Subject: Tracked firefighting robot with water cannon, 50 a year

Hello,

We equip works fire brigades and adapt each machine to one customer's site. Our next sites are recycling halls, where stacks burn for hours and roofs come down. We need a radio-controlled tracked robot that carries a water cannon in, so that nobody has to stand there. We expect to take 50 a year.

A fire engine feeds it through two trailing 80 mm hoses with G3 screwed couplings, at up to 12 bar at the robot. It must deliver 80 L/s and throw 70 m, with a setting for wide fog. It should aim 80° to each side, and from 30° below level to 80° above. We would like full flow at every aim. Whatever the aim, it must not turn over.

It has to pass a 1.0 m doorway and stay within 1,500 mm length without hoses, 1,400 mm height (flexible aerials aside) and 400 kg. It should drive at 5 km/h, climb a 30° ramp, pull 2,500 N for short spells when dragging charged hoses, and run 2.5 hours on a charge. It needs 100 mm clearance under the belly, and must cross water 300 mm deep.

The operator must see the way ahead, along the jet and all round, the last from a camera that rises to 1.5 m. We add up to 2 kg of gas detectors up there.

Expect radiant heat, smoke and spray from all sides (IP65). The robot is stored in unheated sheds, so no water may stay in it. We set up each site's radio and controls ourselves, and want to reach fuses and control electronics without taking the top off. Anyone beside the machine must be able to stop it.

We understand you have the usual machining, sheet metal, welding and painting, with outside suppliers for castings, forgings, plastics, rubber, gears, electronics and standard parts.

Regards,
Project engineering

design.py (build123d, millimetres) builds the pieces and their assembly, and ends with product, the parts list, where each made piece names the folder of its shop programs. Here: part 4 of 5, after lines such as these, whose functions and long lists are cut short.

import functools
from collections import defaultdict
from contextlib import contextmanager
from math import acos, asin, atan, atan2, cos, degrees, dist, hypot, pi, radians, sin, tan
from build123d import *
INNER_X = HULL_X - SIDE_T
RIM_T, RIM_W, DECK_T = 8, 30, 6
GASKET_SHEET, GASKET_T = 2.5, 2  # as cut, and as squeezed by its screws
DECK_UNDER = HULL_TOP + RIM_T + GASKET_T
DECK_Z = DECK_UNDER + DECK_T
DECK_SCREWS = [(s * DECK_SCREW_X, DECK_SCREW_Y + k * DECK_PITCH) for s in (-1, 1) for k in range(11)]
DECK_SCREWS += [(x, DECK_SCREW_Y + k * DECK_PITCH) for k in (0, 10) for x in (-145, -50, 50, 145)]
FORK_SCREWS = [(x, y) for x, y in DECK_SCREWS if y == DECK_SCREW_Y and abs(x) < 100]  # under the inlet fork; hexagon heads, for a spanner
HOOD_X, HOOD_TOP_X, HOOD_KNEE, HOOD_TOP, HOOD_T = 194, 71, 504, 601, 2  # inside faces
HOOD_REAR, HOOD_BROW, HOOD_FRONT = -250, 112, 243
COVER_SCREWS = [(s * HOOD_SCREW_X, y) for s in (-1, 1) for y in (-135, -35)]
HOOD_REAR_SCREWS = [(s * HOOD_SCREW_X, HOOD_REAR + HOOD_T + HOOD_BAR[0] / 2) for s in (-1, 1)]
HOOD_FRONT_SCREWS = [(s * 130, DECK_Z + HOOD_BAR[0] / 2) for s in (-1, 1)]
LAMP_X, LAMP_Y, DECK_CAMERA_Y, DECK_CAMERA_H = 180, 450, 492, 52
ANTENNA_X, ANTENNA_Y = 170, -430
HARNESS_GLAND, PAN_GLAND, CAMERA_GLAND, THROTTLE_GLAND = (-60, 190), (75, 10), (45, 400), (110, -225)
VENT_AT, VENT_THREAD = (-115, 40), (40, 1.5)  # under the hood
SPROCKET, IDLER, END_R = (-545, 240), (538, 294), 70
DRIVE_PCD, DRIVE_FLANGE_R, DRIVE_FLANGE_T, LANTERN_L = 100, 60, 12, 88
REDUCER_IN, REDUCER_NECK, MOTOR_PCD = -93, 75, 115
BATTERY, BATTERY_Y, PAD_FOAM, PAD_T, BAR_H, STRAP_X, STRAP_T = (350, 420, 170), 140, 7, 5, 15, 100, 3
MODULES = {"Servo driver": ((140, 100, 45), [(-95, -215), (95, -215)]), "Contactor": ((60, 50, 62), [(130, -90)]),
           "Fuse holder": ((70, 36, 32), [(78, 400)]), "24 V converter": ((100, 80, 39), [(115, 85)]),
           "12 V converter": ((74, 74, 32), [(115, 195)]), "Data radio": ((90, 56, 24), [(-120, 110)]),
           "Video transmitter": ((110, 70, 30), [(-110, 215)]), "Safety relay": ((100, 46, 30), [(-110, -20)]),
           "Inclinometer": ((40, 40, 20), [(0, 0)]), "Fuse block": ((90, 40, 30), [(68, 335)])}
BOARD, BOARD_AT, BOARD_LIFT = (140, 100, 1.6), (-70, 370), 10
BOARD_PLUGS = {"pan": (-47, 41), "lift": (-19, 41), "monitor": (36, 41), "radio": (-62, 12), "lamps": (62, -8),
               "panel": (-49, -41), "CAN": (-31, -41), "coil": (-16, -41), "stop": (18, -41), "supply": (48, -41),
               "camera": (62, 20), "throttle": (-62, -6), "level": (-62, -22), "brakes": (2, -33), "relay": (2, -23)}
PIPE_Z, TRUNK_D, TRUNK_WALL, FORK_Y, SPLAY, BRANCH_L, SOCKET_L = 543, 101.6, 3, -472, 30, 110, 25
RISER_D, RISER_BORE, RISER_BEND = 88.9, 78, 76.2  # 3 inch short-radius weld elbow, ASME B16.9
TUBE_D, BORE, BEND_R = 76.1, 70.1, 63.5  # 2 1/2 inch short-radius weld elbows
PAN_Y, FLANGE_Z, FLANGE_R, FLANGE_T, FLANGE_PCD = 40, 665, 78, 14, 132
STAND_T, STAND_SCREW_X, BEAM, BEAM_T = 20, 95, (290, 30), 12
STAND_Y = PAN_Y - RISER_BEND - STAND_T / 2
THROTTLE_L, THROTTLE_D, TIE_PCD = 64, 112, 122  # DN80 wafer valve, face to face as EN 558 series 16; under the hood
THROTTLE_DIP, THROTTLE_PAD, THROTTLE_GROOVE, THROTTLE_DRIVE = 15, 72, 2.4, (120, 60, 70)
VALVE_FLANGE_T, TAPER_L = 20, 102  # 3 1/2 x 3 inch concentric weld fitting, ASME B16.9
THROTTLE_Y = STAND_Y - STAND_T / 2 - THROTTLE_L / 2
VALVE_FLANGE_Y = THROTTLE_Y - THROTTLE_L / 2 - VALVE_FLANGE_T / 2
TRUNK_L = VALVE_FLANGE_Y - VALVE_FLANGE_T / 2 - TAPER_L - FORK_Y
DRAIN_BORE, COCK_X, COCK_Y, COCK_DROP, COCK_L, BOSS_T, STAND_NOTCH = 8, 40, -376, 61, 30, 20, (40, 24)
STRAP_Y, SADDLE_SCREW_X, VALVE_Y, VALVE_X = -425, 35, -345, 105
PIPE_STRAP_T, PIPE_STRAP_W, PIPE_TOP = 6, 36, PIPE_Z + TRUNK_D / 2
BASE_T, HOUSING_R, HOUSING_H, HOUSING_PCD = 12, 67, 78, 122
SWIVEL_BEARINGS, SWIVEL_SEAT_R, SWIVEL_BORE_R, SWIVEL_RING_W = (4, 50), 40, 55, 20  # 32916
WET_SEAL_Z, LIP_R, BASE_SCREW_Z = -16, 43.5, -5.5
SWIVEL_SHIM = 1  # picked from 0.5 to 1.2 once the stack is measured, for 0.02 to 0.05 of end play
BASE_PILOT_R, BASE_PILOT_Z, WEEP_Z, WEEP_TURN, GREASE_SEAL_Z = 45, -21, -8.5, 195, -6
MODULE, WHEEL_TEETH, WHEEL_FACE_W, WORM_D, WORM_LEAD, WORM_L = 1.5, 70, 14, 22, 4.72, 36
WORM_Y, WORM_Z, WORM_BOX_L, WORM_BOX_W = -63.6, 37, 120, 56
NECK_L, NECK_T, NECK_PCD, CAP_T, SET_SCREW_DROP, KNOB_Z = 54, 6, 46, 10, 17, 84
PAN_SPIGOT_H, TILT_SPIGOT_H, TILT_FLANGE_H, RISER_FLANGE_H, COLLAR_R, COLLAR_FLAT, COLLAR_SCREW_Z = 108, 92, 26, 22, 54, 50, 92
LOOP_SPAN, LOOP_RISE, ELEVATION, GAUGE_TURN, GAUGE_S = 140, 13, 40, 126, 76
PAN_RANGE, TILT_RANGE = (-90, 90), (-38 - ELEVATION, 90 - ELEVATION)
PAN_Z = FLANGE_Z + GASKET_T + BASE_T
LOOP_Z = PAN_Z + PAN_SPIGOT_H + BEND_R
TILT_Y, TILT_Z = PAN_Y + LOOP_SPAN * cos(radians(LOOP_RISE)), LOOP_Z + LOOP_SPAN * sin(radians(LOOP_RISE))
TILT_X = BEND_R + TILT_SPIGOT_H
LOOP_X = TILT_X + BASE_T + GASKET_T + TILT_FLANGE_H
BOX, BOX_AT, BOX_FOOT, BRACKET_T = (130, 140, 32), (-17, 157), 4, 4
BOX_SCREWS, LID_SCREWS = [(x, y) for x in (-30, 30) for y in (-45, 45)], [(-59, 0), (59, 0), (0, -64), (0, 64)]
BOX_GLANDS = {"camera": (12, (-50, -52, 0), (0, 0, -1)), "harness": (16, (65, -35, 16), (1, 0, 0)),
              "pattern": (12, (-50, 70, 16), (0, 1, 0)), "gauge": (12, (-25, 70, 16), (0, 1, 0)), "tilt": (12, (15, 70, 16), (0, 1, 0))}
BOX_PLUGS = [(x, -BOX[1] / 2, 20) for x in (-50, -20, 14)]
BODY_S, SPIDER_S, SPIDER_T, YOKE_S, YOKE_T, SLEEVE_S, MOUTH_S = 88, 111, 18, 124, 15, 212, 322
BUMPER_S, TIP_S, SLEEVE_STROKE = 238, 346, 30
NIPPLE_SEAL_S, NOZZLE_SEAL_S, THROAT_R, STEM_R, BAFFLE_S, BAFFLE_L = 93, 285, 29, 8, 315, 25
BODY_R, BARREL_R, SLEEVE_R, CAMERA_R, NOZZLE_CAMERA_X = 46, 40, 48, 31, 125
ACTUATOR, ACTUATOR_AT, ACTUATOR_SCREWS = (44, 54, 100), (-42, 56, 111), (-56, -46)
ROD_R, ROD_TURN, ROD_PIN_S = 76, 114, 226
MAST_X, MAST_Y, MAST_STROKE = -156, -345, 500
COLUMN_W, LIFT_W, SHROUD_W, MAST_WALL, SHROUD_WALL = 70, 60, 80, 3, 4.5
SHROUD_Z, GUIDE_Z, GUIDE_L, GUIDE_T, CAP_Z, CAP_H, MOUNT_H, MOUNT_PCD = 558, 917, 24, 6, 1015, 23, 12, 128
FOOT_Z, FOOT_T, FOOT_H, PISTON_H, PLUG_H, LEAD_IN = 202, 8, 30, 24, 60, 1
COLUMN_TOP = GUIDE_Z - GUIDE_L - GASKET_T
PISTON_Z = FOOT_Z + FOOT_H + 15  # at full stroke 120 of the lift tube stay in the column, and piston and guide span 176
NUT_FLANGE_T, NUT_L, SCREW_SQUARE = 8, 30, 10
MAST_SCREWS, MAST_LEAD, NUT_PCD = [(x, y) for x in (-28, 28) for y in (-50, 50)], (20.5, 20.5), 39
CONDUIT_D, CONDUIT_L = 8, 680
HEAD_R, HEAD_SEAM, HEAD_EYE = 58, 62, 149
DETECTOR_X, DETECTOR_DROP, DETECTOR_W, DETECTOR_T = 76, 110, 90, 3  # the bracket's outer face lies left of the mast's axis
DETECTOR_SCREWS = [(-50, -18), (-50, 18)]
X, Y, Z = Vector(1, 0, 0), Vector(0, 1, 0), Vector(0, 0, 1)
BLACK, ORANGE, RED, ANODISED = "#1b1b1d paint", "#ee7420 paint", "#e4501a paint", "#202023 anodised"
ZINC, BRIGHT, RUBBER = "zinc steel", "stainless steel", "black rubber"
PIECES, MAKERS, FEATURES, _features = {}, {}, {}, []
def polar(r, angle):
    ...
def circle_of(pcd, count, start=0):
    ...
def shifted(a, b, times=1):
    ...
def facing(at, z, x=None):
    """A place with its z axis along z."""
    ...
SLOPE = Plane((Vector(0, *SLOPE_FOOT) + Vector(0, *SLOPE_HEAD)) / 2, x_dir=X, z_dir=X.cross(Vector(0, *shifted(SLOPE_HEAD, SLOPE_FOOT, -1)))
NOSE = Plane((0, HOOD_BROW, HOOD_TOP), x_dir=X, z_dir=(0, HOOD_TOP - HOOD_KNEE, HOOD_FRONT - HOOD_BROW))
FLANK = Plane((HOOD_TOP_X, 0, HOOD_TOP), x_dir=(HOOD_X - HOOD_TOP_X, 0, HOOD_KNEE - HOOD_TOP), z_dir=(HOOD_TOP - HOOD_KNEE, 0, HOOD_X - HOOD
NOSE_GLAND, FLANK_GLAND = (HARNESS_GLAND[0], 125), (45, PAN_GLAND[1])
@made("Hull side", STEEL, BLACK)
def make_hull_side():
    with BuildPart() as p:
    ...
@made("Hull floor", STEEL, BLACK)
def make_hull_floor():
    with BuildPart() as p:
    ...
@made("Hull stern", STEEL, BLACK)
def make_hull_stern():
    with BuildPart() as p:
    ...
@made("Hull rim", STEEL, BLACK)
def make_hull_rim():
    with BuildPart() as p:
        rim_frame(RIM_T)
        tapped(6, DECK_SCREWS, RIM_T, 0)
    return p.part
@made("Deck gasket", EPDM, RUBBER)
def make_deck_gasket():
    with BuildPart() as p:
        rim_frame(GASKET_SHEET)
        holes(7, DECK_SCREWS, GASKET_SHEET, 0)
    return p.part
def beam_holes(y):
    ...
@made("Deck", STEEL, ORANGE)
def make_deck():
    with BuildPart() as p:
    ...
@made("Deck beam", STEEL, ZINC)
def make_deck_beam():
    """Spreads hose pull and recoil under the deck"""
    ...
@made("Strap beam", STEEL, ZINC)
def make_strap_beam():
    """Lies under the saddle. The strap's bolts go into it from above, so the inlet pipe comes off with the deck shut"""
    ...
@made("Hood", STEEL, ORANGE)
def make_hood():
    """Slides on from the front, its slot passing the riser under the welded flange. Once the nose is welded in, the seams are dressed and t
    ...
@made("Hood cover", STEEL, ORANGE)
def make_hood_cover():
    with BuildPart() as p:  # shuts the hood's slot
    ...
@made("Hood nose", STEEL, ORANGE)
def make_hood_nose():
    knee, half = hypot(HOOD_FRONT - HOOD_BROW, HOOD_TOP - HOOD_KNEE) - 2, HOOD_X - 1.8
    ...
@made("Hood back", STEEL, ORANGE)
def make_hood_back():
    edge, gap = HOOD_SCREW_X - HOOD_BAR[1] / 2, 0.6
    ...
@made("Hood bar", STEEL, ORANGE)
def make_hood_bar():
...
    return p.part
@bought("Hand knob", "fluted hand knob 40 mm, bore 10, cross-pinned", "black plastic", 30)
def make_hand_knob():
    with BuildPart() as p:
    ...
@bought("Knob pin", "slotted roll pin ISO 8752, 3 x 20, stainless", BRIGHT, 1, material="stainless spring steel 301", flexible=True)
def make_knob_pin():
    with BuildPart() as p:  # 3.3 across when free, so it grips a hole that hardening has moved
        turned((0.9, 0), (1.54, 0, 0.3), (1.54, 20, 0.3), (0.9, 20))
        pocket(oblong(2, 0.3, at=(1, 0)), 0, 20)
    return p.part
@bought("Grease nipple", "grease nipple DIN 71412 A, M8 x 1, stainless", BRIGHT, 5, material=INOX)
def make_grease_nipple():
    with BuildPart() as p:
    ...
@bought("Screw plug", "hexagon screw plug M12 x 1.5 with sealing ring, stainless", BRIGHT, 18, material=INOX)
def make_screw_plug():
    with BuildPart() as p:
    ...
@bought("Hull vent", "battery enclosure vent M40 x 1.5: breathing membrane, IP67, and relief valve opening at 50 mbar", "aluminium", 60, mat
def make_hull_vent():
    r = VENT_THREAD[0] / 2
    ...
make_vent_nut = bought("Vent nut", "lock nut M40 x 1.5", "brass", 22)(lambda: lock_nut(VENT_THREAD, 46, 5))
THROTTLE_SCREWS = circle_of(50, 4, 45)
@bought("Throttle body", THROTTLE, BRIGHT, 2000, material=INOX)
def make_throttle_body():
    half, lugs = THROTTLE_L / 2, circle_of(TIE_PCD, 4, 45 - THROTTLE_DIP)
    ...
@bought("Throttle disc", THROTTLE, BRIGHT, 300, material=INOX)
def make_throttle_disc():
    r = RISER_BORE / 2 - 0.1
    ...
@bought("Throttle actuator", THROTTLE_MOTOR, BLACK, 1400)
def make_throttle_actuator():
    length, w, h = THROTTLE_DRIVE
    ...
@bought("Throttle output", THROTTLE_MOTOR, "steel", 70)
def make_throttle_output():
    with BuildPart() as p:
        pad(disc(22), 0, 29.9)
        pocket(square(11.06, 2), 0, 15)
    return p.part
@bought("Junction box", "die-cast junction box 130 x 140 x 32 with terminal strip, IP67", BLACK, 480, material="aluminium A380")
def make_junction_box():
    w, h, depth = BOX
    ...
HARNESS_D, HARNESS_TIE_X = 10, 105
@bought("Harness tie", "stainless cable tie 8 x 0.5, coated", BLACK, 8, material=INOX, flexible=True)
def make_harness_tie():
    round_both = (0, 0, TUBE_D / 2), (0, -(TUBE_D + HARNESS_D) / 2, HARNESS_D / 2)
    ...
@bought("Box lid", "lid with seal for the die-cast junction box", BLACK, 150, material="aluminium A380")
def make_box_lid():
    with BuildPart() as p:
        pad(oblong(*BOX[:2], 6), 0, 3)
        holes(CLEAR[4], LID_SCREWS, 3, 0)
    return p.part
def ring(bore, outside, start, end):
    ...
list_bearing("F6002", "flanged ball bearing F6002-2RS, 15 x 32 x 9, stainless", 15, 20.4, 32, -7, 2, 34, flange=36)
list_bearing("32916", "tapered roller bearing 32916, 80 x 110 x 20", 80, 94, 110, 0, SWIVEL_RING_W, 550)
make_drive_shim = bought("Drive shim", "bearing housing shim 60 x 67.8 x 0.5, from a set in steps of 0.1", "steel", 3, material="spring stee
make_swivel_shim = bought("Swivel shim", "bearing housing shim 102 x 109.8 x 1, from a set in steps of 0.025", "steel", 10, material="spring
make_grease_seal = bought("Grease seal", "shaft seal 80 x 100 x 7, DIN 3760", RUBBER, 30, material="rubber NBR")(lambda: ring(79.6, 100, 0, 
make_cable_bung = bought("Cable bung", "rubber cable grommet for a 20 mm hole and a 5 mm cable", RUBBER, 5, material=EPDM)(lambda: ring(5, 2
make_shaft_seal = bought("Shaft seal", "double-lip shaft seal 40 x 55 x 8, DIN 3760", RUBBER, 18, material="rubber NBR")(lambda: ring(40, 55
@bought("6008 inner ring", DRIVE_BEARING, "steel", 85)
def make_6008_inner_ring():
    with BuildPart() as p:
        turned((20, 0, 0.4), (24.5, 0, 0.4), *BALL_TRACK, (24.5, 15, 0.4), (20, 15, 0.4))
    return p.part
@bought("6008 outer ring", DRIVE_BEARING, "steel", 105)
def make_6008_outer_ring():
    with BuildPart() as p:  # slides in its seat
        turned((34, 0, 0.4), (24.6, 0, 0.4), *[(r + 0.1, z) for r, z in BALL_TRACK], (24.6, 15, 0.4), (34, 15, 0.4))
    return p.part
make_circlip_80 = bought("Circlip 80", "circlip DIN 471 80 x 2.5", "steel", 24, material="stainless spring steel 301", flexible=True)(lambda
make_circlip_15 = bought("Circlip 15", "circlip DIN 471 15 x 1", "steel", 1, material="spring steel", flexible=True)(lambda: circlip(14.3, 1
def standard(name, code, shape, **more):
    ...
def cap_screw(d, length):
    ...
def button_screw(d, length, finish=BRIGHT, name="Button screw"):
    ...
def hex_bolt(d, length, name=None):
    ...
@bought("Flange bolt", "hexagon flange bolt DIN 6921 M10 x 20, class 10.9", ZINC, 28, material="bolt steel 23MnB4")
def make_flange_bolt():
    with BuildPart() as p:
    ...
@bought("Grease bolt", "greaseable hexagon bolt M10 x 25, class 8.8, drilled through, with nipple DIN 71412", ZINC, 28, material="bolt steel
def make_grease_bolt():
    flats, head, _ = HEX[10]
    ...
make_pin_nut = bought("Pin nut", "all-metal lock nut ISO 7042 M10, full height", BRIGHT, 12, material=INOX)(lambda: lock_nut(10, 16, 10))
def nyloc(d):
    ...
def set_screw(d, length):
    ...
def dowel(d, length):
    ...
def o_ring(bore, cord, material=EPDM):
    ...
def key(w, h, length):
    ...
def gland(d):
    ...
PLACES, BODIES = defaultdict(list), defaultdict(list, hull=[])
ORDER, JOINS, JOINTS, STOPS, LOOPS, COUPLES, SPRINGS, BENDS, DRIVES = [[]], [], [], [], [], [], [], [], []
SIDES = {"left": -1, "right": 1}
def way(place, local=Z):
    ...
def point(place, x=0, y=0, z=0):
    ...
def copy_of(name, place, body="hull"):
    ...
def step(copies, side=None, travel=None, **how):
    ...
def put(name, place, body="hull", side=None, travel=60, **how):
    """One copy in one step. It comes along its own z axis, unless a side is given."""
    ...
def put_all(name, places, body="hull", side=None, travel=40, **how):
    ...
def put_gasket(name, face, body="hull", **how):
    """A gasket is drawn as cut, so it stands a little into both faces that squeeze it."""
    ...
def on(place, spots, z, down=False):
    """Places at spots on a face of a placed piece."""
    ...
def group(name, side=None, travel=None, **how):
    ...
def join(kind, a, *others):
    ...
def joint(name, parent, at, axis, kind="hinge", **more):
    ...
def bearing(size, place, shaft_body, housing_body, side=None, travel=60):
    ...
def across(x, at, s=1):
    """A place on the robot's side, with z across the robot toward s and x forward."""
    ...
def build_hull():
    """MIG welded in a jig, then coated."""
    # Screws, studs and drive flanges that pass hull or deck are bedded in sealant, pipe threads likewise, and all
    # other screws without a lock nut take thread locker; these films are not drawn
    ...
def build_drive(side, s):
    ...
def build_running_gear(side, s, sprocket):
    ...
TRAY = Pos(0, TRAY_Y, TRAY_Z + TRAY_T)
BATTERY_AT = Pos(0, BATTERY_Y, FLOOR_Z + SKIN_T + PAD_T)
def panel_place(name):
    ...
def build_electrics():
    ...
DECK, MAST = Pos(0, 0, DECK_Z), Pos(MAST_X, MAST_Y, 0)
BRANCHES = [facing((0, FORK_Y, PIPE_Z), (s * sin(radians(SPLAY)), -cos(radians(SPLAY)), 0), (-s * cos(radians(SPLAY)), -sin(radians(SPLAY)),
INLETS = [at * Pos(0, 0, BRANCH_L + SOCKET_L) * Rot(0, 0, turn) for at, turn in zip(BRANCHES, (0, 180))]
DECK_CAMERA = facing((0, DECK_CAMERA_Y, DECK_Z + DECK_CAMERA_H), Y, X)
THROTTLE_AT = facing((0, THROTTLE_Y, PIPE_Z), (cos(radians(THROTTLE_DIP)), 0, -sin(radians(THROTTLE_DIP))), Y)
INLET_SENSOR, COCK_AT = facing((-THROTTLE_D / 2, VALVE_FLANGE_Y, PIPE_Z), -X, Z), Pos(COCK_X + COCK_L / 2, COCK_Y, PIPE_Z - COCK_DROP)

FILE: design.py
def build_riser():
    """What is screwed to the deck from below: the riser on its stand, the saddle, glands and vent."""
    put("Pipe saddle", Pos(0, STRAP_Y, PIPE_Z))
    with group("riser", Z, 40):  # TIG welded with a purge, tapped, then coated
        stand = put("Pipe stand", Pos(0, STAND_Y, PIPE_Z))
        bend = join("weld", put("Riser elbow", facing((0, PAN_Y - RISER_BEND, PIPE_Z), Y, Z)), stand)
        riser = join("weld", put("Riser", Pos(0, PAN_Y, PIPE_Z + RISER_BEND)), bend)
        join("weld", put("Riser flange", Pos(0, PAN_Y, FLANGE_Z)), riser)
        put("Drain valve", facing((0, STAND_Y, DECK_Z + STAND_NOTCH[1]), -Z, X))  # empties riser and monitor whenever the throttle is shut
    for name, y, spots in (("Deck beam", STAND_Y, sum(beam_holes(0), [])), ("Strap beam", STRAP_Y, beam_holes(0)[1])):
        put(name, Pos(0, y, DECK_UNDER), side=-Z)
        put_all(cap_screw(8, 35), on(Pos(0, y, DECK_UNDER), spots, -BEAM_T, True), travel=50)
    put_all(gland(16), on(DECK, [HARNESS_GLAND], -DECK_T, True))
    put_all(gland(12), on(DECK, [PAN_GLAND, THROTTLE_GLAND], -DECK_T, True))
    put("Hull vent", DECK * Pos(*VENT_AT))
    put_all("Vent nut", on(DECK, [VENT_AT], -DECK_T, True))


def build_hood():
    with group("hood", path=[Y * 20, Z * 25, Y * 360, Z * 150]):
        hood = [put("Hood", Location()), put("Hood nose", Location(), side=Y, travel=150)]
        join("weld", *hood)
        for skin, spot in ((NOSE.location, NOSE_GLAND), (FLANK.location, FLANK_GLAND)):
            hood += put_all(gland(16), on(skin, [spot], HOOD_T)) + put_all("Gland nut", on(skin, [spot], 0, True))
    return hood


def build_waterway(hood):
    """Throttle and inlet pipe go onto the shut deck, with the hood pushed forward; they come off the same way."""
    aside, face = {copy: Vector(0, 170, 25) for copy in hood}, lambda s: facing((0, THROTTLE_Y + s * THROTTLE_L / 2, PIPE_Z), Y * s, X)
    with group("throttle", path=[-Y * 28, Z * 160], aside=aside):
        throttle, pad_at = [copy_of("Throttle body", THROTTLE_AT), copy_of("Throttle disc", THROTTLE_AT, "throttle")], THROTTLE_AT * Pos(0, 0, THROTTLE_PAD)
        step(throttle)
        actuator = [copy_of("Throttle actuator", pad_at), copy_of("Throttle output", pad_at, "throttle")]
        step(actuator, way(pad_at), 30)
        put_all(cap_screw(6, 16), on(pad_at, THROTTLE_SCREWS, 8), travel=90)
        for s in (-1, 1):
            put(o_ring(90, 3), face(s) * Pos(0, 0, -THROTTLE_GROOVE / 2))
    joint("throttle", "hull", THROTTLE_AT.position, way(THROTTLE_AT), range=[0, 90])
    DRIVES.append({"joint": "throttle", "by": actuator, "rated": 40, "peak": 50, "speed": 90})
    with group("inlet pipe", path=[-Y * 15, Z * 160], aside=aside):  # TIG welded with a purge, tapped, then coated
        trunk = put("Trunk", facing((0, FORK_Y, PIPE_Z), Y, X))
        branches = [join("weld", put("Branch", at), trunk) for at in BRANCHES]
        join("weld", *branches)
        for at, branch in zip(BRANCHES, branches):
            join("weld", put("Inlet socket", at * Pos(0, 0, BRANCH_L)), branch)
        join("weld", put("Spray nipple", facing((TRUNK_D / 2, VALVE_Y, PIPE_Z), X)), trunk)
        join("weld", put("Drain boss", Pos(0, COCK_Y, PIPE_Z), side=-Z), trunk)
        join("weld", put("Pipe taper", facing((0, FORK_Y + TRUNK_L, PIPE_Z), Y)), trunk, put("Valve flange", Pos(0, VALVE_FLANGE_Y, PIPE_Z), side=Y))
        put("Inlet sensor", INLET_SENSOR)
        cock = [copy_of("Drain cock", COCK_AT), copy_of("Drain lever", COCK_AT, "drain cock")]
        step(cock, X, 40)
    joint("drain cock", "hull", COCK_AT.position, Z, range=[0, 90], holds_by=cock)  # opened after use, with the spray valve to let air in
    ties = on(face(-1), TIE_SCREWS, VALVE_FLANGE_T)  # 12 kN each keep the faces shut under 12 bar and the recoil's 710 N m
    for s in (-1, 1):
        put_all(cap_screw(8, 100), [at for at in ties if s * at.position.X > 0], path=[-Y * 215, X * s * 58, Z * 150])
    join("glue", put_gasket("Strap liner", Pos(0, STRAP_Y, PIPE_TOP)), put("Pipe strap", DECK * Pos(0, STRAP_Y), travel=150))
    put_all(hex_bolt(8, 25), on(DECK, beam_holes(STRAP_Y)[0], PIPE_STRAP_T), travel=50)
    at = Pos(VALVE_X, VALVE_Y, PIPE_Z)
    valve = [copy_of("Spray valve", at), copy_of("Valve lever", at, "spray valve")]
    step(valve, X, 60)
    joint("spray valve", "hull", at.position, Z, range=[0, 90], holds_by=valve)
    put("Sprinkler", facing(point(at, 28), X, Y))
    top = Pos(0, 0, HOOD_TOP + HOOD_T)
    put("Hood cover", top, path=[Z * 15, -Y * 90, Z * 60])
    put_all(button_screw(4, 8), on(top, COVER_SCREWS, HOOD_T))
    put_all(button_screw(5, 10), on(top, HOOD_REAR_SCREWS, HOOD_T))
    put_all(button_screw(5, 10), [facing((x, HOOD_FRONT + HOOD_T, z), Y) for x, z in HOOD_FRONT_SCREWS])
    put_all(gland(12), on(DECK, [CAMERA_GLAND], 0))


def fit_gearmotor(name, neck, body, shaft_body):
    """Neck, motor and set screw on the bored end of a worm."""
    put("Motor neck", neck, body)
    put_all(cap_screw(4, 16), on(neck, NECK_SCREWS, NECK_T), body, travel=70)
    motor = [copy_of(name, neck * Pos(0, 0, NECK_L), body), copy_of(f"{name} shaft", neck * Pos(0, 0, NECK_L), shaft_body)]
    step(motor, way(neck), 40)
    put_all(cap_screw(4, 10), on(neck, MOTOR_SCREWS, NECK_L + 4), body)
    put(set_screw(4, 4), neck * facing((-7.5, 0, NECK_L - SET_SCREW_DROP), -X), shaft_body, travel=12)
    return motor


HEAD, LIFT_DRIVE = MAST * Pos(0, 0, CAP_Z + CAP_H + MOUNT_H), MAST * facing(Z * FOOT_Z, -Z, Y)


def build_mast():
    round_it = lambda half, z, ways: [MAST * facing(w * half + Z * z, w) for w in ways]
    with group("mast column", -Z, 480):
        join("weld", put("Mast column", MAST), put("Mast flange", MAST * Pos(0, 0, DECK_UNDER - GASKET_T), side=-Z, travel=280))
        put_gasket("Mast gasket", MAST * Pos(0, 0, DECK_UNDER - GASKET_T), travel=450)
    put_all(button_screw(6, 16), on(MAST, MAST_SCREWS, DECK_Z))
    shroud = put("Mast shroud", MAST, travel=360)
    for at in round_it(SHROUD_W / 2, SHROUD_SCREW_Z, (X, -X, Y, -Y)):
        put(standard("Washer M4", "ISO7089 M4", lambda: ring(4.3, 9, 0, 0.8), finish=BLACK), at, travel=15)
        put(cap_screw(4, 8), at * Pos(0, 0, 0.8), travel=15)
    for w in (X, -X, Y, -Y):
        put_all(set_screw(5, 5), [MAST * facing(w * SHROUD_W / 2 + Z.cross(w) * off + Z * z, w) for off, z in SHROUD_JACKS], travel=15)
    with group("lift", Z, 800):
        lift = put("Lift tube", MAST, "mast lift")
        cap = join("weld", put("Mast cap", MAST * Pos(0, 0, CAP_Z), "mast lift"), lift)
        join("press", cap, put("Cable bung", MAST * Pos(0, 0, CAP_Z + CAP_H), "mast lift"))
        join("press", shroud, put("Mast guide", MAST * Pos(0, 0, GUIDE_Z), side=-Z, travel=680))
        put_gasket("Mast wiper", MAST * Pos(0, 0, COLUMN_TOP), side=-Z, travel=680)
        join("press", lift, put("Mast piston", MAST * Pos(0, 0, PISTON_Z), "mast lift", -Z, 80))
        for at in round_it(LIFT_W / 2 - 14.2, PLUG_SCREW_Z, (Y, -Y)):
            join("press", put(dowel(6, 14), at, "mast lift"), lift)
        screw, nut = copy_of("Lift screw", MAST * Pos(0, 0, FOOT_Z), "lift screw"), copy_of("Lift nut", MAST * Pos(0, 0, PISTON_Z), "mast lift")
        step([screw, nut], -Z, 580)
        put_all(cap_screw(4, 20), on(MAST, circle_of(NUT_PCD, 4), PISTON_Z - NUT_FLANGE_T, True), "mast lift")
    for at in round_it(SHROUD_W / 2, GUIDE_SCREW_Z, (Y, -Y)):
        put(button_screw(4, 8), at, travel=15)
    foot_at = MAST * Pos(0, 0, FOOT_Z)
    with group("mast foot", -Z, 740):
        foot = put("Mast foot", foot_at)
        join("glue", foot, put("Mast conduit", foot_at * Pos(*MAST_LEAD)))
        for at in (foot_at * Pos(0, 0, FOOT_H), LIFT_DRIVE):
            inner, outer = bearing("F6002", at, "lift screw", "hull")
            join("press", foot, outer)
            join("press", screw, inner)
    for at in round_it(COLUMN_W / 2, FOOT_SCREW_Z, (Y, -Y)):
        put(button_screw(5, 10), at)
    put("Circlip 15", foot_at * Pos(0, 0, -2), "lift screw", -Z)
    motor = [copy_of("Lift motor", LIFT_DRIVE), copy_of("Lift motor shaft", LIFT_DRIVE, "lift screw")]
    step(motor, -Z, 40)
    put_all(cap_screw(4, 16), on(LIFT_DRIVE, MOTOR_SCREWS, LIFT_FLANGE_T), travel=60)
    joint("mast lift", "hull", foot_at.position, Z, "slide", range=[0, MAST_STROKE])
    joint("lift screw", "hull", foot_at.position, Z)
    COUPLES.append({"follows": "lift screw", "drive": "mast lift", "ratio": -360 / 4, "between": [screw, nut], "unit": True})
    STOPS.extend({"joint": "mast lift", "at": at, "between": [nut, screw]} for at in (0, MAST_STROKE))
    DRIVES.append({"joint": "mast lift", "by": motor, "rated": 500, "peak": 800, "speed": 20})  # the screw locks itself; the encoder is zeroed on the bottom stop
    put_all("Rubber mount", on(HEAD, circle_of(MOUNT_PCD, 4, 45), -MOUNT_H), "mast lift")
    base, yoke, ball = copy_of("Head base", HEAD, "mast lift"), copy_of("Head yoke", HEAD, "camera pan"), copy_of("Head ball", HEAD * Pos(0, 0, HEAD_EYE), "camera tilt")
    step([base, yoke, ball], Z, 30)
    put_all(cap_screw(4, 12), on(HEAD, circle_of(MOUNT_PCD, 4, 45), 6), "mast lift")
    put("Detector bracket", MAST * Pos(0, 0, CAP_Z), "mast lift", path=[-Z * 10, -X * 120])
    put_all(button_screw(5, 10), on(MAST, DETECTOR_SCREWS, CAP_Z - DETECTOR_T, True), "mast lift")
    joint("camera pan", "mast lift", HEAD.position, Z)
    joint("camera tilt", "camera pan", point(HEAD, z=HEAD_EYE), X, range=[-25, 90])
    DRIVES.extend([{"joint": "camera pan", "by": [base, yoke], "rated": 1, "peak": 2, "speed": 60}, {"joint": "camera tilt", "by": [yoke, ball], "rated": 0.5, "peak": 1, "speed": 40}])

def build_deck():
    put_gasket("Deck gasket", Pos(0, 0, DECK_UNDER - GASKET_T))
    with group("deck", Z, 330):
        deck = put("Deck", Pos(0, 0, DECK_UNDER))
        for s, rear, (x, z) in zip((-1, 1), HOOD_REAR_SCREWS, HOOD_FRONT_SCREWS):  # TIG welded, then coated
            back = join("weld", put("Hood back", Pos(0, HOOD_REAR + HOOD_T / 2) * Rot(0, 0, 90 - 90 * s)), deck)
            join("weld", put("Hood bar", facing((*rear, HOOD_TOP), Z, Y)), back)
            join("weld", put("Hood bar", facing((x, HOOD_FRONT, z), Y, Z), side=Z), deck)
        build_mast()
        build_riser()
        hood = build_hood()
        lamps = [(s * LAMP_X, LAMP_Y) for s in (-1, 1)]
        put_all("Headlamp", on(DECK, lamps, 0))
        put_all(nyloc(10), on(DECK, lamps, -DECK_T, True))
        put("Camera bracket", DECK * Pos(0, DECK_CAMERA_Y))
        put_all(button_screw(5, 10), on(DECK, [(s * 16, DECK_CAMERA_Y) for s in (-1, 1)], 2))
        put("Camera", DECK_CAMERA, side=Z)
        for s, name in ((-1, "Data antenna"), (1, "Video antenna")):
            put(button_screw(5, 10), DECK_CAMERA * facing((s * (CAMERA_R + 2), 0, 0), X * s))
            put(name, DECK * Pos(s * ANTENNA_X, ANTENNA_Y), travel=30)
            put_all("Gland nut", on(DECK, [(s * ANTENNA_X, ANTENNA_Y)], -DECK_T, True))
    for s in (-1, 1):
        put_all(button_screw(6, 16), on(DECK, [at for at in DECK_SCREWS if s * at[0] > 0 and at not in FORK_SCREWS], 0), path=[Z * 20, X * s * 220])
    put_all(hex_bolt(6, 16), on(DECK, FORK_SCREWS, 0))
    build_waterway(hood)


PAN, TILT = Pos(0, PAN_Y, PAN_Z), facing((TILT_X, TILT_Y, TILT_Z), -X, Z)
NOZZLE = facing((0, TILT_Y, TILT_Z), (0, *polar(1, ELEVATION)), -X)
BRACKET = PAN * facing((0, -COLLAR_FLAT, 0), -Y, X)
JUNCTION = BRACKET * Pos(*BOX_AT, BRACKET_T + BOX_FOOT)
GLANDS = {name: JUNCTION * facing(at, outward) for name, (_, at, outward) in BOX_GLANDS.items()}


def worm_place(swivel):
    return swivel * facing((0, WORM_Y, WORM_Z), X, Y)


def build_swivel(name, at, parent, spigot_copy, motor_name, limits):
    """Housing, bearings, worm gear and seals go onto the spigot from its free end."""
    down, turning, worm_at = -way(at), f"{name} worm", worm_place(at)
    put(o_ring(82, 3, "rubber NBR"), at * Pos(0, 0, DUST_SEAL_Z), name, down, 110)
    with group(f"{name} housing", down, 110):
        housing = put("Swivel housing", at, parent)
        stops = put_all(cap_screw(6, 12), on(at, STOP_SCREWS, HOUSING_H), parent)
    upper = bearing("32916", at * Pos(0, 0, SWIVEL_BEARINGS[1]), name, parent, down, 100)
    put(key(6, 4, 22), at * Pos(SWIVEL_SEAT_R - 2.5, 0, WORM_Z), name, path=[way(at, X) * 4, down * 80])
    wheel = put("Worm wheel", at, name, down, 80)
    lower = bearing("32916", at * Pos(0, 0, SWIVEL_BEARINGS[0]), name, parent, down)
    for seat, *rings in zip((spigot_copy, housing), upper, lower):
        join("press", seat, *rings)
    put("Circlip 80", at * Pos(0, 0, SWIVEL_BEARINGS[0]), name, down)
    put("Swivel shim", at * Pos(0, 0, SWIVEL_BEARINGS[0] - SWIVEL_SHIM), parent, down)
    put(o_ring(75, 3), at * Pos(0, 0, WET_SEAL_Z), name, down)
    with group(f"{name} base", down, 60):
        join("press", put("Swivel base", at, parent), put("Grease seal", at * Pos(0, 0, GREASE_SEAL_Z), parent))
    put("Grease nipple", at * facing((HOUSING_R, 0, WORM_Z), X), parent, travel=20)
    put_all(cap_screw(6, 16), on(at, HOUSING_SCREWS, BASE_SCREW_Z, True), parent)
    worm = copy_of("Worm", worm_at, turning)
    ORDER[-1].append({"put": [worm], "from": way(worm_at), "travel": 170, "lead": WORM_LEAD, "at": worm_at.position})
    neck, cap = (worm_at * Rot(turn, 0, 0) * Pos(0, 0, WORM_BOX_L / 2) for turn in (0, 180))
    for end in (neck, cap):
        inner, outer = bearing("F6002", end, turning, parent)
        join("press", worm, inner)
        join("press", housing, outer)
    put("Worm cap", cap, parent, travel=45)
    put_all(cap_screw(4, 20), on(cap, NECK_SCREWS, CAP_T), parent, travel=25)
    knob = cap * Pos(0, 0, KNOB_Z - WORM_BOX_L / 2)
    put("Hand knob", knob, turning, travel=20)
    join("press", put("Knob pin", knob * facing((10, 0, 5), -X), turning), worm)
    motor = fit_gearmotor(motor_name, neck, parent, turning)
    joint(name, parent, at.position, way(at) if parent == "hull" else down, range=limits)
    STOPS.extend({"joint": name, "at": end, "between": [spigot_copy, screw]} for end, screw in zip(limits, stops[::-1] if parent == "hull" else stops))
    joint(turning, parent, worm_at.position, way(worm_at) * (-1 if parent == "hull" else 1))
    COUPLES.append({"follows": turning, "drive": name, "ratio": WHEEL_TEETH, "between": [worm, wheel]})
    DRIVES.append({"joint": name, "by": motor, "rated": 75, "peak": 120, "speed": 8.6})  # the worm locks itself; the encoder also counts the knob's turns without power


def bolt_swivel(at, body):
    for spot, place in zip(FLANGE_BOLTS, on(at, FLANGE_BOLTS, -BASE_T - GASKET_T - FLANGE_T, True)):
        put(hex_bolt(8, 25), place, body, path=[way(place) * 26, way(at, (2 * spot[0], 0, 0))])


def build_nozzle():
    tilt, jet, rod_at = "monitor tilt", way(NOZZLE), NOZZLE * Rot(0, 0, ROD_TURN)
    put("Nozzle body", NOZZLE, tilt)
    with group("stem", -jet, 250):
        put("Baffle stem", NOZZLE, tilt)
        put("Spider", NOZZLE * Pos(0, 0, SPIDER_S), tilt, -jet)
        put_all(cap_screw(10, 35), on(NOZZLE, [(0, 0)], SPIDER_S, True), tilt)
    yoke = join("clamp", put("Nozzle yoke", NOZZLE * Pos(0, 0, YOKE_S), tilt, travel=200), "Nozzle body-1")
    join("clamp", yoke, put("Camera", NOZZLE * Pos(NOZZLE_CAMERA_X, 0, YOKE_S), tilt))
    put_all(cap_screw(5, 20), [NOZZLE * facing((x, -11, YOKE_S + YOKE_T / 2), -Y) for x in YOKE_CLAMPS], tilt)
    put(o_ring(75, 3), NOZZLE * Pos(0, 0, NOZZLE_SEAL_S), tilt)
    with group("sleeve", jet, 110):
        join("glue", put("Pattern sleeve", rod_at, "pattern"), put("Bumper", NOZZLE, "pattern", -jet, 150))
    put("Baffle", NOZZLE * Pos(0, 0, BAFFLE_S), tilt)
    put(button_screw(10, 40), NOZZLE * Pos(0, 0, BAFFLE_S + BAFFLE_L), tilt, travel=80)
    actuator = [copy_of("Pattern actuator", NOZZLE, tilt), copy_of("Pattern rod", rod_at * Pos(ROD_R, 0), "pattern")]
    put("Sleeve post", rod_at * facing((0, 0, ROD_PIN_S), X), "pattern")
    step(actuator, way(NOZZLE, Y), 60)
    put_all(cap_screw(4, 16), [NOZZLE * facing((x, ACTUATOR_AT[1] + 8, YOKE_S + YOKE_T / 2), Y) for x in ACTUATOR_SCREWS], tilt, travel=70)
    put(cap_screw(6, 40), rod_at * facing((ROD_R + 5, 0, ROD_PIN_S), X), "pattern")
    joint("pattern", tilt, NOZZLE.position, jet, "slide", range=[0, SLEEVE_STROKE])
    STOPS.extend({"joint": "pattern", "at": at, "between": actuator} for at in (0, SLEEVE_STROKE))
    DRIVES.append({"joint": "pattern", "by": actuator, "rated": 500, "peak": 700, "speed": 6})


def build_monitor():
    pan, tilt, rise = "monitor pan", "monitor tilt", Vector(0, *polar(1, LOOP_RISE))
    put_gasket("Flange gasket", Pos(0, PAN_Y, FLANGE_Z))
    with group("pan link", Z, 60):
        parts = [put("Pan spigot", PAN, pan), put("Elbow", PAN * Pos(0, 0, PAN_SPIGOT_H), pan), put("Loop tube", facing((BEND_R, PAN_Y, LOOP_Z), X), pan),
                 put("Return bend", facing((LOOP_X, PAN_Y, LOOP_Z), X, rise), pan), put("Tilt flange", TILT * Pos(0, 0, -BASE_T - GASKET_T), pan)]
        for a, b in zip(parts, parts[1:]):
            join("weld", a, b)
        build_swivel(pan, PAN, "hull", parts[0], "Pan motor", PAN_RANGE)
    bolt_swivel(PAN, "hull")
    put_gasket("Flange gasket", TILT * Pos(0, 0, -BASE_T - GASKET_T), pan)
    with group("tilt link", path=[-X * 11, Y * 200]):
        nipple_at = NOZZLE * Rot(0, 0, GAUGE_TURN)
        hub = put("Tilt spigot", TILT, tilt)
        join("weld", put("Elbow", facing((BEND_R, TILT_Y, TILT_Z), -X, way(NOZZLE)), tilt), hub, put("Outlet nipple", nipple_at, tilt))
        put("Pressure gauge", nipple_at * facing((NIPPLE_R, 0, GAUGE_S), X), tilt)
        build_swivel(tilt, TILT, pan, hub, "Tilt motor", TILT_RANGE)
    bolt_swivel(TILT, pan)
    put(o_ring(75, 3), NOZZLE * Pos(0, 0, NIPPLE_SEAL_S), tilt)
    with group("nozzle", way(NOZZLE), 60):
        build_nozzle()
    join("tie", put("Harness tie", across(HARNESS_TIE_X, (PAN_Y, LOOP_Z)), pan, in_place="tied"), parts[2])
    put("Box bracket", BRACKET, pan)
    put_all(button_screw(6, 12), on(BRACKET, [(s * 12, COLLAR_SCREW_Z) for s in (-1, 1)], BRACKET_T), pan)
    with group("junction box", -Y, 60):
        put("Junction box", JUNCTION, pan)
        for name, at in GLANDS.items():
            put(gland(BOX_GLANDS[name][0]), at, pan)
        put_all("Screw plug", [JUNCTION * facing(at, -Y) for at in BOX_PLUGS], pan)
    put_all(cap_screw(4, 12), on(JUNCTION, BOX_SCREWS, 3), pan, travel=50)
    put("Box lid", JUNCTION * Pos(0, 0, BOX[2]), pan)
    put_all(cap_screw(4, 10), on(JUNCTION, LID_SCREWS, BOX[2] + 3), pan)


def build_inlets():
    for side, at in zip(SIDES, INLETS):
        put("Inlet adapter", at)
        with group(f"{side} hose", way(at), 40):
            line, binding = (put(f"{side.title()} {part}", at * Pos(0, 0, HOSE_AT), side=-way(at), travel=90) for part in ("hose", "binding"))
            coupling = put("Hose coupling", at * Pos(0, 0, COUPLING_AT), side=-way(at))
            join("crimp", line, coupling, binding)
            join("press", coupling, put(f"{side.title()} buffer", at * Pos(0, 0, COUPLING_AT), side=-way(at)))

def copies(name):
    shape = MAKERS[name]()
    return [place * shape for place in PLACES[name]]


def described(name):
    """A piece's entry, with the threads that other pieces screw into or onto."""
    entry = PIECES[name]
    own = "grams" in entry or "folder" in entry
    threads = [{"male": f["male"], "d": f["d"], "pitch": f["pitch"], "from": f["a"], "to": f["b"]} for f in FEATURES[name] if "pitch" in f]
    return {**entry, "threads": threads} if threads and own else entry


def cable(d, first, last, *through, finish=RUBBER):
    """A cable that leaves along first and arrives along last. A point on a moving body is (body, point)."""
    bodies, points = zip(*[(p[0], Vector(p[1])) if isinstance(p, tuple) and len(p) == 2 else ("hull", Vector(p)) for p in through])
    ways = [((b - a).normalized() + (c - b).normalized()).normalized() for a, b, c in zip(points, points[1:], points[2:])]
    return {"d": d, "finish": finish, "through": list(zip(bodies, points, [first, *ways, last]))}


def terminal(name, x=0, y=0, k=0):
    size, spots = MODULES[name]
    return point(TRAY, *shifted(spots[k], (x, y)), size[2])


def plug(name, x=0):
    return point(TRAY, *shifted(shifted(BOARD_AT, BOARD_PLUGS[name]), (x, 0)), BOARD_LIFT + BOARD[2])


def level_run(start, end, z):
    """The level part of a lead's way, at the height z."""
    a, b = Vector(start.X, start.Y, z), Vector(end.X, end.Y, z)
    bend = (b - a) * min(0.3, 45 / (b - a).length)
    return a + bend, a + bend * 1.4, b - bend * 1.4, b - bend


def link(d, start, end, z, **more):
    """A lead between two terminals that look up."""
    return cable(d, Z, -Z, start, *level_run(start, end, z), end, **more)


def hull_cables():
    """Power lies on the tray's right, signals on its left"""
    behind = lambda name: point(panel_place(name), z=-34)
    socket = lambda x: point(BATTERY_AT, 145 + x, BATTERY[1] / 2 + 13, 160)
    under = lambda x, y, drop: point(DECK, x, y, -drop)
    red = {"finish": "red plastic"}
    contactor, fuse, volts_24, volts_12, radio, video, relay, level, fuses_12 = (functools.partial(terminal, name) for name in list(MODULES)[1:])
    rise = Y * 20 + Z * 50  # the battery's leads lean away from the tray's edge
    lines = [cable(10, Z, -Z, socket(16), socket(16) + rise, (130, 425, 432), fuse(26, 8), **red),
             cable(10, Z, -Z, socket(0), socket(0) + rise, (108, 425, 432), fuse(0, 8)),
             link(10, fuse(26, -8), contactor(20, -8), 443, **red),
             link(6, volts_24(31, 25), volts_12(31, 10), 408, **red),  # the key's 48 V loops on to the second converter
             link(6, volts_24(-44, 0), plug("supply"), 412, **red),
             link(4, plug("relay"), relay(44, 15), 404, **red),
             link(6, plug("stop"), relay(25, 15), 426, **red),  # the relay's contacts
             link(4, contactor(-24, 4), relay(44, -5), 436),  # mirror contact
             link(4, plug("level"), level(), 396),
             link(4, plug("camera", -2), video(50, 30), 408),  # the video of the nozzle's camera
             link(4, fuses_12(-36, 12), plug("camera", 2), 402),  # and its 12 V
             link(4, plug("coil"), contactor(-24, 15), 432),
             link(4, plug("radio"), radio(-25, -18), 405),
             link(4, radio(0, 20), video(0, -33), 400),
             link(6, volts_12(-31, 25), fuses_12(36, -12), 408, **red),
             link(4, fuses_12(18, -12), radio(35, 10), 404),
             link(4, fuses_12(0, -12), video(50, -10), 404)]
    for k, s in enumerate((-1, 1)):
        driver, motor = functools.partial(terminal, "Servo driver", k=k), Vector(s * (INNER_X - LANTERN_L + REDUCER_IN), SPROCKET[0] + REDUCER_NECK + 132, SPROCKET[1] + 62)
        lines += [link(8, contactor(-10 + 10 * s, -16), driver(58 - 18 * k, 25), 436, **red),
                  link(8, fuse(-16 + 10 * s, -8), driver(58 - 98 * k, 40), 424),
                  link(4, plug("CAN", 2 * s), driver(-58 * k, 42), 418),
                  link(4, plug("brakes", 2 * s), driver(18 - 76 * k, 30), 416, **red),  # 24 V for the brake and safe torque off
                  cable(12, Z, -Z, driver(-s * 22, -20), (s * 70, -205, 440), (s * 65, -320, 380), motor - Y * 9),  # three phases
                  cable(7, Z, -Z, driver(-s * 40, -38), (s * 55, -210, 422), (s * 62, -305, 360), motor + Y * 9),  # encoder and brake
                  cable(4, Z, Z, plug("lamps", 2 * s), (s * 50, 435, 400), (s * 150, 445, 405), under(s * LAMP_X, LAMP_Y, 20))]
    for name, d, start, x, pole in (("Stop button", 6, relay(25, -15), -8, 0), ("Start button", 4, relay(-25, -15), -130, 0), ("Ready lamp", 4, plug("panel"), -120, 0),
                                    ("Service socket", 4, plug("CAN"), -110, 0), ("Charging socket", 8, fuse(12, -10), 10, 0),
                                    ("Key switch", 6, fuse(12, 0), 182, 4), ("Key switch", 6, volts_24(31, -25), 162, -4)):  # to the key, and from it to the converters
        end = behind(name) + X * pole
        lines.append(cable(d, Z, SLOPE.z_dir, start, *level_run(start, Vector(x, -200), 430), (x / 2, -420, 385), end - SLOPE.z_dir * 40, end))
    return lines + [
        cable(5, Z, Z, radio(-38, 0), (-185, 100, 415), (-205, -250, 410), (-205, -395, 400), under(-ANTENNA_X, ANTENNA_Y, 18)),
        cable(5, Z, Z, video(50, -28), (30, 200, 445), (190, 0, 425), (190, -380, 405), under(ANTENNA_X, ANTENNA_Y, 18)),
        cable(5, Z, -Y, plug("lift"), (-75, 440, 412), (-10, 200, 412), (-5, -190, 405), (-40, -235, 350), (-130, -185, 240), (MAST_X, -195, 185), point(LIFT_DRIVE, LIFT_MOTOR_L, 0, LIFT_MOTOR_DROP)),
        link(4, fuses_12(-18, -12), video(50, 20), 412),  # the fused 12 V of deck camera and dome joins their leads in the video plugs
        link(4, fuses_12(-36, -12), video(-50, -20), 420),
        cable(5, Z, Y, video(50, 20), (0, 355, 415), under(*CAMERA_GLAND, 25), under(*CAMERA_GLAND, 8), under(*CAMERA_GLAND, -22), under(*CAMERA_GLAND, -26), point(DECK_CAMERA, z=-42))]


def moving_cables():
    pan, tilt, lift = "monitor pan", "monitor tilt", "mast lift"
    through = lambda at, body="hull": [(body, point(at, z=z)) for z in (-14, -8, 25, 30)]
    through_deck = lambda spot: through(on(DECK, [spot], -DECK_T, True)[0])[::-1]
    strip = {"camera": (-40, -8, 16), "harness": (22, -8, 14), "pattern": (-45, 8, 16), "gauge": (-25, 8, 16), "tilt": (15, 8, 16)}
    box = {name: [(pan, point(JUNCTION, *strip[name])), *through(at, pan)] for name, at in GLANDS.items()}
    bow = [(pan, point(JUNCTION, *at)) for at in ((-46, -36, 24), (-48, -44, 22), (-49.5, -50, 16))]  # the camera's lead turns under the lid
    tilt_motor, pan_motor = (worm_place(at) * Pos(0, 0, WORM_BOX_L / 2 + NECK_L) for at in (TILT, PAN))
    up, tie = Vector(*shifted((MAST_X, MAST_Y), MAST_LEAD)), Vector(HARNESS_TIE_X, PAN_Y, LOOP_Z - (TUBE_D + HARNESS_D) / 2)
    coil = [point(MAST, *polar(20, 135 + 90 * k), FOOT_Z + CONDUIT_L + 20 + 1.5 * k) for k in range(32)]
    return [
        cable(HARNESS_D, Z, Z, plug("monitor"), (-42, 440, 405), (-58, 230, 402), *through_deck(HARNESS_GLAND), *through(NOSE.location * Pos(*NOSE_GLAND, HOOD_T)),
              (-35, 240, 600), (65, 250, 660), (170, 250, 675), (220, 165, 690), (190, 105, 750),  # slack for a quarter turn each way, round the pan housing
              (pan, tie + Vector(45, 25, -12)), (pan, tie + X * 10), (pan, tie - X * 10), (pan, tie + Vector(-25, -20, -8)), (pan, (100, -8, 785)), (pan, (112, -28, 797)), *box["harness"][::-1]),
        cable(5, -Z, way(NOZZLE), box["camera"][0], *bow, *box["camera"][2:], (pan, (-76, 50, 788)), (tilt, point(NOZZLE, NOZZLE_CAMERA_X, 0, YOKE_S - 42))),
        cable(5, Z, way(NOZZLE), *box["pattern"], (pan, (-60, -10, 958)), (pan, (-42, 40, 900)), (pan, (-22, 88, 850)), (pan, (0, 112, 875)),  # sags, for the nozzle's lowest aim
              (tilt, point(NOZZLE, -5, 75, 20)), (tilt, point(NOZZLE, ACTUATOR_AT[0] + 16, ACTUATOR_AT[1] + 24, ACTUATOR_AT[2]))),
        cable(4, Z, way(NOZZLE), *box["gauge"], (pan, (-37, -10, 956)), (pan, (-22, 45, 905)), (pan, (-5, 92, 858)), (pan, (16, 112, 878)),
              (tilt, point(NOZZLE, -32, 70, 5)), (tilt, point(NOZZLE, *polar(NIPPLE_R + 42, GAUGE_TURN), GAUGE_S - 23))),
        cable(6, Z, -X, *box["tilt"], (pan, (25, -30, 960)), (pan, (140, 10, 960)), (pan, (198, 80, 1005)), (pan, point(tilt_motor, 0, -48, 29))),
        cable(6, Z, Z, plug("pan"), (-100, 445, 408), (45, 45, 405), *through_deck(PAN_GLAND), (80, 10, 525), *through(FLANK.location * Pos(*FLANK_GLAND, HOOD_T)),
              (142, -10, 645), point(pan_motor, 0, -18, 30)),
        cable(5, Z, Y, plug("throttle"), (-115, 400, 404), (-20, 100, 420), (85, -170, 412), (105, -208, 412), *through_deck(THROTTLE_GLAND),
              point(THROTTLE_AT, THROTTLE_DRIVE[1] / 2 - THROTTLE_DRIVE[0], 0, THROTTLE_PAD + THROTTLE_DRIVE[2] / 2)),
        cable(4, -X, Y, point(INLET_SENSOR, z=SENSOR_L), (-132, -150, 520), (-100, -200, 480), (0, -225, 476), (65, -215, 495),
              point(THROTTLE_AT, THROTTLE_DRIVE[1] / 2 - THROTTLE_DRIVE[0], -10, THROTTLE_PAD + 14)),
        cable(5, Z, Z, terminal("Video transmitter", -50, -20), (-190, 150, 430), (-190, -215, 380), (-130, -262, 265), up + Vector(10, 50, FOOT_Z - 12), up + Vector(7, 22, FOOT_Z - 32), up + Z * (FOOT_Z - 10),
              up + Z * FOOT_Z, up + Z * (FOOT_Z + CONDUIT_L), up + Z * (FOOT_Z + CONDUIT_L + 5), *coil[:16], *[(lift, at) for at in coil[16:]],
              (lift, point(MAST, z=CAP_Z - 4)), (lift, point(MAST, z=CAP_Z + 4)), (lift, HEAD.position)),
    ]


if __name__ == "__main__":
    build_hull()
    for side_name, sign in SIDES.items():
        build_running_gear(side_name, sign, build_drive(side_name, sign))
    build_electrics()
    build_deck()
    build_monitor()
    build_inlets()

    assembly = Compound(children=[
        *copies("Hull floor"),  # Hull floor
        *copies("Hull side"),  # Hull side
        *copies("Hull stern"),  # Hull stern
        *copies("Battery bar"),  # Battery bar
        *copies("Towing block"),  # Towing block
        *copies("Tray rail"),  # Tray rail
        *copies("Hull rim"),  # Hull rim
        *copies("Towing eye"),  # Towing eye
        *copies("Screw plug"),  # Screw plug
        *copies("Reducer case"),  # Reducer case
        *copies("Reducer output"),  # Reducer output
        *copies("Reducer input"),  # Reducer input
        *copies("Track motor"),  # Track motor
        *copies("Track rotor"),  # Track rotor
        *copies("Cap screw M8x25"),  # Cap screw M8x25
        *copies("Coupling"),  # Coupling
        *copies("Set screw M6x6"),  # Set screw M6x6
        *copies("Lantern"),  # Lantern
        *copies("Cap screw M6x20"),  # Cap screw M6x20
        *copies("Drive shaft"),  # Drive shaft
        *copies("6008 inner ring"),  # 6008 inner ring
        *copies("6008 outer ring"),  # 6008 outer ring
        *copies("Key 8x7x40"),  # Key 8x7x40
        *copies("Drive housing"),  # Drive housing
        *copies("Shaft seal"),  # Shaft seal
        *copies("Drive shim"),  # Drive shim
        *copies("Cap screw M10x30"),  # Cap screw M10x30
        *copies("Sprocket"),  # Sprocket
        *copies("End washer"),  # End washer
        *copies("Hex bolt M12x25"),  # Hex bolt M12x25
        *copies("Track"),  # Track
        *copies("Pivot shaft"),  # Pivot shaft
        *copies("Cross shaft"),  # Cross shaft
        *copies("Flange bolt"),  # Flange bolt
        *copies("Roller shaft"),  # Roller shaft
        *copies("Inner roller"),  # Inner roller
        *copies("Outer roller"),  # Outer roller
        *copies("Cap screw M6x16"),  # Cap screw M6x16
        *copies("Front arm"),  # Front arm
        *copies("Pivot bush"),  # Pivot bush
        *copies("F6002 inner ring"),  # F6002 inner ring
        *copies("F6002 outer ring"),  # F6002 outer ring
        *copies("Bearing spacer"),  # Bearing spacer
        *copies("Axle"),  # Axle
        *copies("Road wheel"),  # Road wheel
        *copies("Lock nut M12"),  # Lock nut M12
        *copies("Damper body"),  # Damper body
        *copies("Damper rod"),  # Damper rod
        *copies("Damper spring"),  # Damper spring
        *copies("Clevis screw"),  # Clevis screw
        *copies("Lock nut M6"),  # Lock nut M6
        *copies("Swing arm"),  # Swing arm
        *copies("Arm hub"),  # Arm hub
        *copies("Bogie bush"),  # Bogie bush
        *copies("Bogie"),  # Bogie
        *copies("Bogie pin"),  # Bogie pin
        *copies("Grease nipple"),  # Grease nipple
        *copies("Washer M10"),  # Washer M10
        *copies("Pin nut"),  # Pin nut
        *copies("Rear damper body"),  # Rear damper body
        *copies("Rear damper rod"),  # Rear damper rod
        *copies("Rear damper spring"),  # Rear damper spring
        *copies("Idler block"),  # Idler block
        *copies("Cap screw M10x16"),  # Cap screw M10x16
        *copies("Idler wheel"),  # Idler wheel
        *copies("Tension spring"),  # Tension spring
        *copies("Tension stud"),  # Tension stud
        *copies("Thin nut M16"),  # Thin nut M16
        *copies("Jack bar"),  # Jack bar
        *copies("Washer M16"),  # Washer M16
        *copies("Cap screw M10x25"),  # Cap screw M10x25
        *copies("Spacer sleeve"),  # Spacer sleeve
        *copies("Frame plate"),  # Frame plate
        *copies("Button screw M10x25"),  # Button screw M10x25
        *copies("Grease bolt"),  # Grease bolt
        *copies("Button screw M6x16"),  # Button screw M6x16
        *copies("Guard post"),  # Guard post
        *copies("Left guard"),  # Left guard
        *copies("Guard screw M6x12"),  # Guard screw M6x12
        *copies("Right guard"),  # Right guard
        *copies("Battery pad"),  # Battery pad
        *copies("Battery"),  # Battery
        *copies("Battery strap"),  # Battery strap
        *copies("Cap screw M6x12"),  # Cap screw M6x12
        *copies("Tray"),  # Tray
        *copies("Servo driver"),  # Servo driver
        *copies("Cap screw M4x8"),  # Cap screw M4x8
        *copies("Contactor"),  # Contactor
        *copies("Fuse holder"),  # Fuse holder
        *copies("24 V converter"),  # 24 V converter
        *copies("12 V converter"),  # 12 V converter
        *copies("Data radio"),  # Data radio
        *copies("Video transmitter"),  # Video transmitter
        *copies("Safety relay"),  # Safety relay
        *copies("Inclinometer"),  # Inclinometer
        *copies("Fuse block"),  # Fuse block
        *copies("Board post"),  # Board post
        *copies("Control board"),  # Control board
        *copies("Cap screw M3x6"),  # Cap screw M3x6
        *copies("Button screw M5x10"),  # Button screw M5x10
        *copies("Hatch gasket"),  # Hatch gasket
        *copies("Hatch"),  # Hatch
        *copies("Button screw M4x10"),  # Button screw M4x10
        *copies("Panel gasket"),  # Panel gasket
        *copies("Switch panel"),  # Switch panel
        *copies("Stop collar"),  # Stop collar
        *copies("Stop button"),  # Stop button
        *copies("Panel nut M22"),  # Panel nut M22
        *copies("Key switch"),  # Key switch
        *copies("Charging socket"),  # Charging socket
        *copies("Ready lamp"),  # Ready lamp
        *copies("Panel nut M16"),  # Panel nut M16
        *copies("Start button"),  # Start button
        *copies("Service socket"),  # Service socket
        *copies("Deck gasket"),  # Deck gasket
        *copies("Deck"),  # Deck
        *copies("Hood back"),  # Hood back
        *copies("Hood bar"),  # Hood bar
        *copies("Mast column"),  # Mast column
        *copies("Mast flange"),  # Mast flange
        *copies("Mast gasket"),  # Mast gasket
        *copies("Mast shroud"),  # Mast shroud
        *copies("Washer M4"),  # Washer M4
        *copies("Set screw M5x5"),  # Set screw M5x5
        *copies("Lift tube"),  # Lift tube
        *copies("Mast cap"),  # Mast cap
        *copies("Detector bracket"),  # Detector bracket
        *copies("Cable bung"),  # Cable bung
        *copies("Mast guide"),  # Mast guide
        *copies("Mast wiper"),  # Mast wiper
        *copies("Mast piston"),  # Mast piston
        *copies("Dowel 6x14"),  # Dowel 6x14
        *copies("Lift screw"),  # Lift screw
        *copies("Lift nut"),  # Lift nut
        *copies("Cap screw M4x20"),  # Cap screw M4x20
        *copies("Button screw M4x8"),  # Button screw M4x8
        *copies("Mast foot"),  # Mast foot
        *copies("Mast conduit"),  # Mast conduit
        *copies("Circlip 15"),  # Circlip 15
        *copies("Lift motor"),  # Lift motor
        *copies("Lift motor shaft"),  # Lift motor shaft
        *copies("Cap screw M4x16"),  # Cap screw M4x16
        *copies("Rubber mount"),  # Rubber mount
        *copies("Head base"),  # Head base
        *copies("Head yoke"),  # Head yoke
        *copies("Head ball"),  # Head ball
        *copies("Cap screw M4x12"),  # Cap screw M4x12
        *copies("Pipe saddle"),  # Pipe saddle
        *copies("Pipe stand"),  # Pipe stand
        *copies("Riser elbow"),  # Riser elbow
        *copies("Riser"),  # Riser
        *copies("Riser flange"),  # Riser flange
        *copies("Drain valve"),  # Drain valve
        *copies("Deck beam"),  # Deck beam
        *copies("Cap screw M8x35"),  # Cap screw M8x35
        *copies("Strap beam"),  # Strap beam
        *copies("Gland M16"),  # Gland M16
        *copies("Gland M12"),  # Gland M12
        *copies("Hull vent"),  # Hull vent
        *copies("Vent nut"),  # Vent nut
        *copies("Hood"),  # Hood
        *copies("Hood nose"),  # Hood nose
        *copies("Gland nut"),  # Gland nut
        *copies("Headlamp"),  # Headlamp
        *copies("Lock nut M10"),  # Lock nut M10
        *copies("Camera bracket"),  # Camera bracket
        *copies("Camera"),  # Camera
        *copies("Data antenna"),  # Data antenna
        *copies("Video antenna"),  # Video antenna
        *copies("Hex bolt M6x16"),  # Hex bolt M6x16
        *copies("Throttle body"),  # Throttle body
        *copies("Throttle disc"),  # Throttle disc
        *copies("Throttle actuator"),  # Throttle actuator
        *copies("Throttle output"),  # Throttle output
        *copies("O-ring 90x3"),  # O-ring 90x3
        *copies("Trunk"),  # Trunk
        *copies("Branch"),  # Branch
        *copies("Inlet socket"),  # Inlet socket
        *copies("Spray nipple"),  # Spray nipple
        *copies("Drain boss"),  # Drain boss
        *copies("Pipe taper"),  # Pipe taper
        *copies("Valve flange"),  # Valve flange
        *copies("Inlet sensor"),  # Inlet sensor
        *copies("Drain cock"),  # Drain cock
        *copies("Drain lever"),  # Drain lever
        *copies("Cap screw M8x100"),  # Cap screw M8x100
        *copies("Strap liner"),  # Strap liner
        *copies("Pipe strap"),  # Pipe strap
        *copies("Hex bolt M8x25"),  # Hex bolt M8x25
        *copies("Spray valve"),  # Spray valve
        *copies("Valve lever"),  # Valve lever
        *copies("Sprinkler"),  # Sprinkler
        *copies("Hood cover"),  # Hood cover
        *copies("Flange gasket"),  # Flange gasket
        *copies("Pan spigot"),  # Pan spigot
        *copies("Elbow"),  # Elbow
        *copies("Loop tube"),  # Loop tube
        *copies("Return bend"),  # Return bend
        *copies("Tilt flange"),  # Tilt flange
        *copies("O-ring 82x3"),  # O-ring 82x3
        *copies("Swivel housing"),  # Swivel housing
        *copies("32916 inner ring"),  # 32916 inner ring
        *copies("32916 outer ring"),  # 32916 outer ring
        *copies("Key 6x4x22"),  # Key 6x4x22
        *copies("Worm wheel"),  # Worm wheel
        *copies("Circlip 80"),  # Circlip 80
        *copies("Swivel shim"),  # Swivel shim
        *copies("O-ring 75x3"),  # O-ring 75x3
        *copies("Swivel base"),  # Swivel base
        *copies("Grease seal"),  # Grease seal
        *copies("Worm"),  # Worm
        *copies("Worm cap"),  # Worm cap
        *copies("Hand knob"),  # Hand knob
        *copies("Knob pin"),  # Knob pin
        *copies("Motor neck"),  # Motor neck
        *copies("Pan motor"),  # Pan motor
        *copies("Pan motor shaft"),  # Pan motor shaft
        *copies("Cap screw M4x10"),  # Cap screw M4x10
        *copies("Set screw M4x4"),  # Set screw M4x4
        *copies("Tilt spigot"),  # Tilt spigot
        *copies("Outlet nipple"),  # Outlet nipple
        *copies("Pressure gauge"),  # Pressure gauge
        *copies("Tilt motor"),  # Tilt motor
        *copies("Tilt motor shaft"),  # Tilt motor shaft
        *copies("Nozzle body"),  # Nozzle body
        *copies("Baffle stem"),  # Baffle stem
        *copies("Spider"),  # Spider
        *copies("Cap screw M10x35"),  # Cap screw M10x35
        *copies("Nozzle yoke"),  # Nozzle yoke
        *copies("Cap screw M5x20"),  # Cap screw M5x20
        *copies("Pattern sleeve"),  # Pattern sleeve
        *copies("Bumper"),  # Bumper
        *copies("Baffle"),  # Baffle
        *copies("Button screw M10x40"),  # Button screw M10x40
        *copies("Pattern actuator"),  # Pattern actuator
        *copies("Pattern rod"),  # Pattern rod
        *copies("Sleeve post"),  # Sleeve post
        *copies("Cap screw M6x40"),  # Cap screw M6x40
        *copies("Harness tie"),  # Harness tie
        *copies("Box bracket"),  # Box bracket
        *copies("Button screw M6x12"),  # Button screw M6x12
        *copies("Junction box"),  # Junction box
        *copies("Box lid"),  # Box lid
        *copies("Inlet adapter"),  # Inlet adapter
        *copies("Left hose"),  # Left hose
        *copies("Left binding"),  # Left binding
        *copies("Hose coupling"),  # Hose coupling
        *copies("Left buffer"),  # Left buffer
        *copies("Right hose"),  # Right hose
        *copies("Right binding"),  # Right binding
        *copies("Right buffer"),  # Right buffer
    ])

    product = {
        "name": "Tracked firefighting robot with water monitor",
        "yearly": 50,
        "pieces": {name: described(name) for name in PLACES},
        "bodies": BODIES,
        "joins": JOINS,
        "joints": JOINTS,
        "stops": STOPS,
        "loops": LOOPS,
        "couples": COUPLES,
        "springs": SPRINGS,
        "bends": BENDS,
        "drives": DRIVES,
        "tools": [{"on": "Detector bracket-1", "at": point(MAST, -DETECTOR_X, 0, CAP_Z - 60), "payload_kg": 2}, {"on": "Nozzle body-1", "at": point(NOZZLE, z=MOUTH_S), "payload_kg": 1.5}],  # gas detectors; water in the nozzle
        # 48 V, 70 Ah battery > 150 A fuse > 200 A contactor > two servo drivers (40 A, 100 A peak; 25 and 16 mm2) > track motors, each with an encoder and brake lead.
        # 48 V, 20 A branch > key switch > both converters. The charging socket (18 A) reaches the battery through a 25 A fuse of its own (2 x 2.5 mm2).
        # 24 V, 30 A > 15 A fuse on the control board > quick branch fuses: headlamps 2 A; a 5 V converter of their own for encoders, potentiometer and gauge 0.5 A;
        # controller, inclinometer and safety relay 1 A, behind a diode and a capacitor that carry them through the dip while another fuse blows.
        # 24 V through the safety relay > bridges for pan, tilt, pattern and lift (1.7 A each, cut at 2.9 A); throttle actuator with inlet sensor (4.2 A, fuse 5 A); contactor coil,
        # ready lamp, and each servo driver's brake supply (0.7 A) and safe torque off (fuse 3 A). Either contact of the stop button drops the relay: drives stop, brakes close, the throttle shuts.
        # Only the start button resets it, and only if the contactor's mirror contact shows it open.
        # 12 V, 10 A > fuse block > data radio 2 A, video transmitter 3 A, dome 2 A, deck camera 1 A, nozzle camera 1 A. The video transmitter also passes the data radio's commands to the dome.
        # The nozzle's camera takes its 12 V and sends its video by the board's camera plug and the monitor's harness.
        # Leads thinner than 8 mm, and those of the motors, the monitor and the charging socket, have several cores and carry their own return.
        "cables": hull_cables() + moving_cables(),
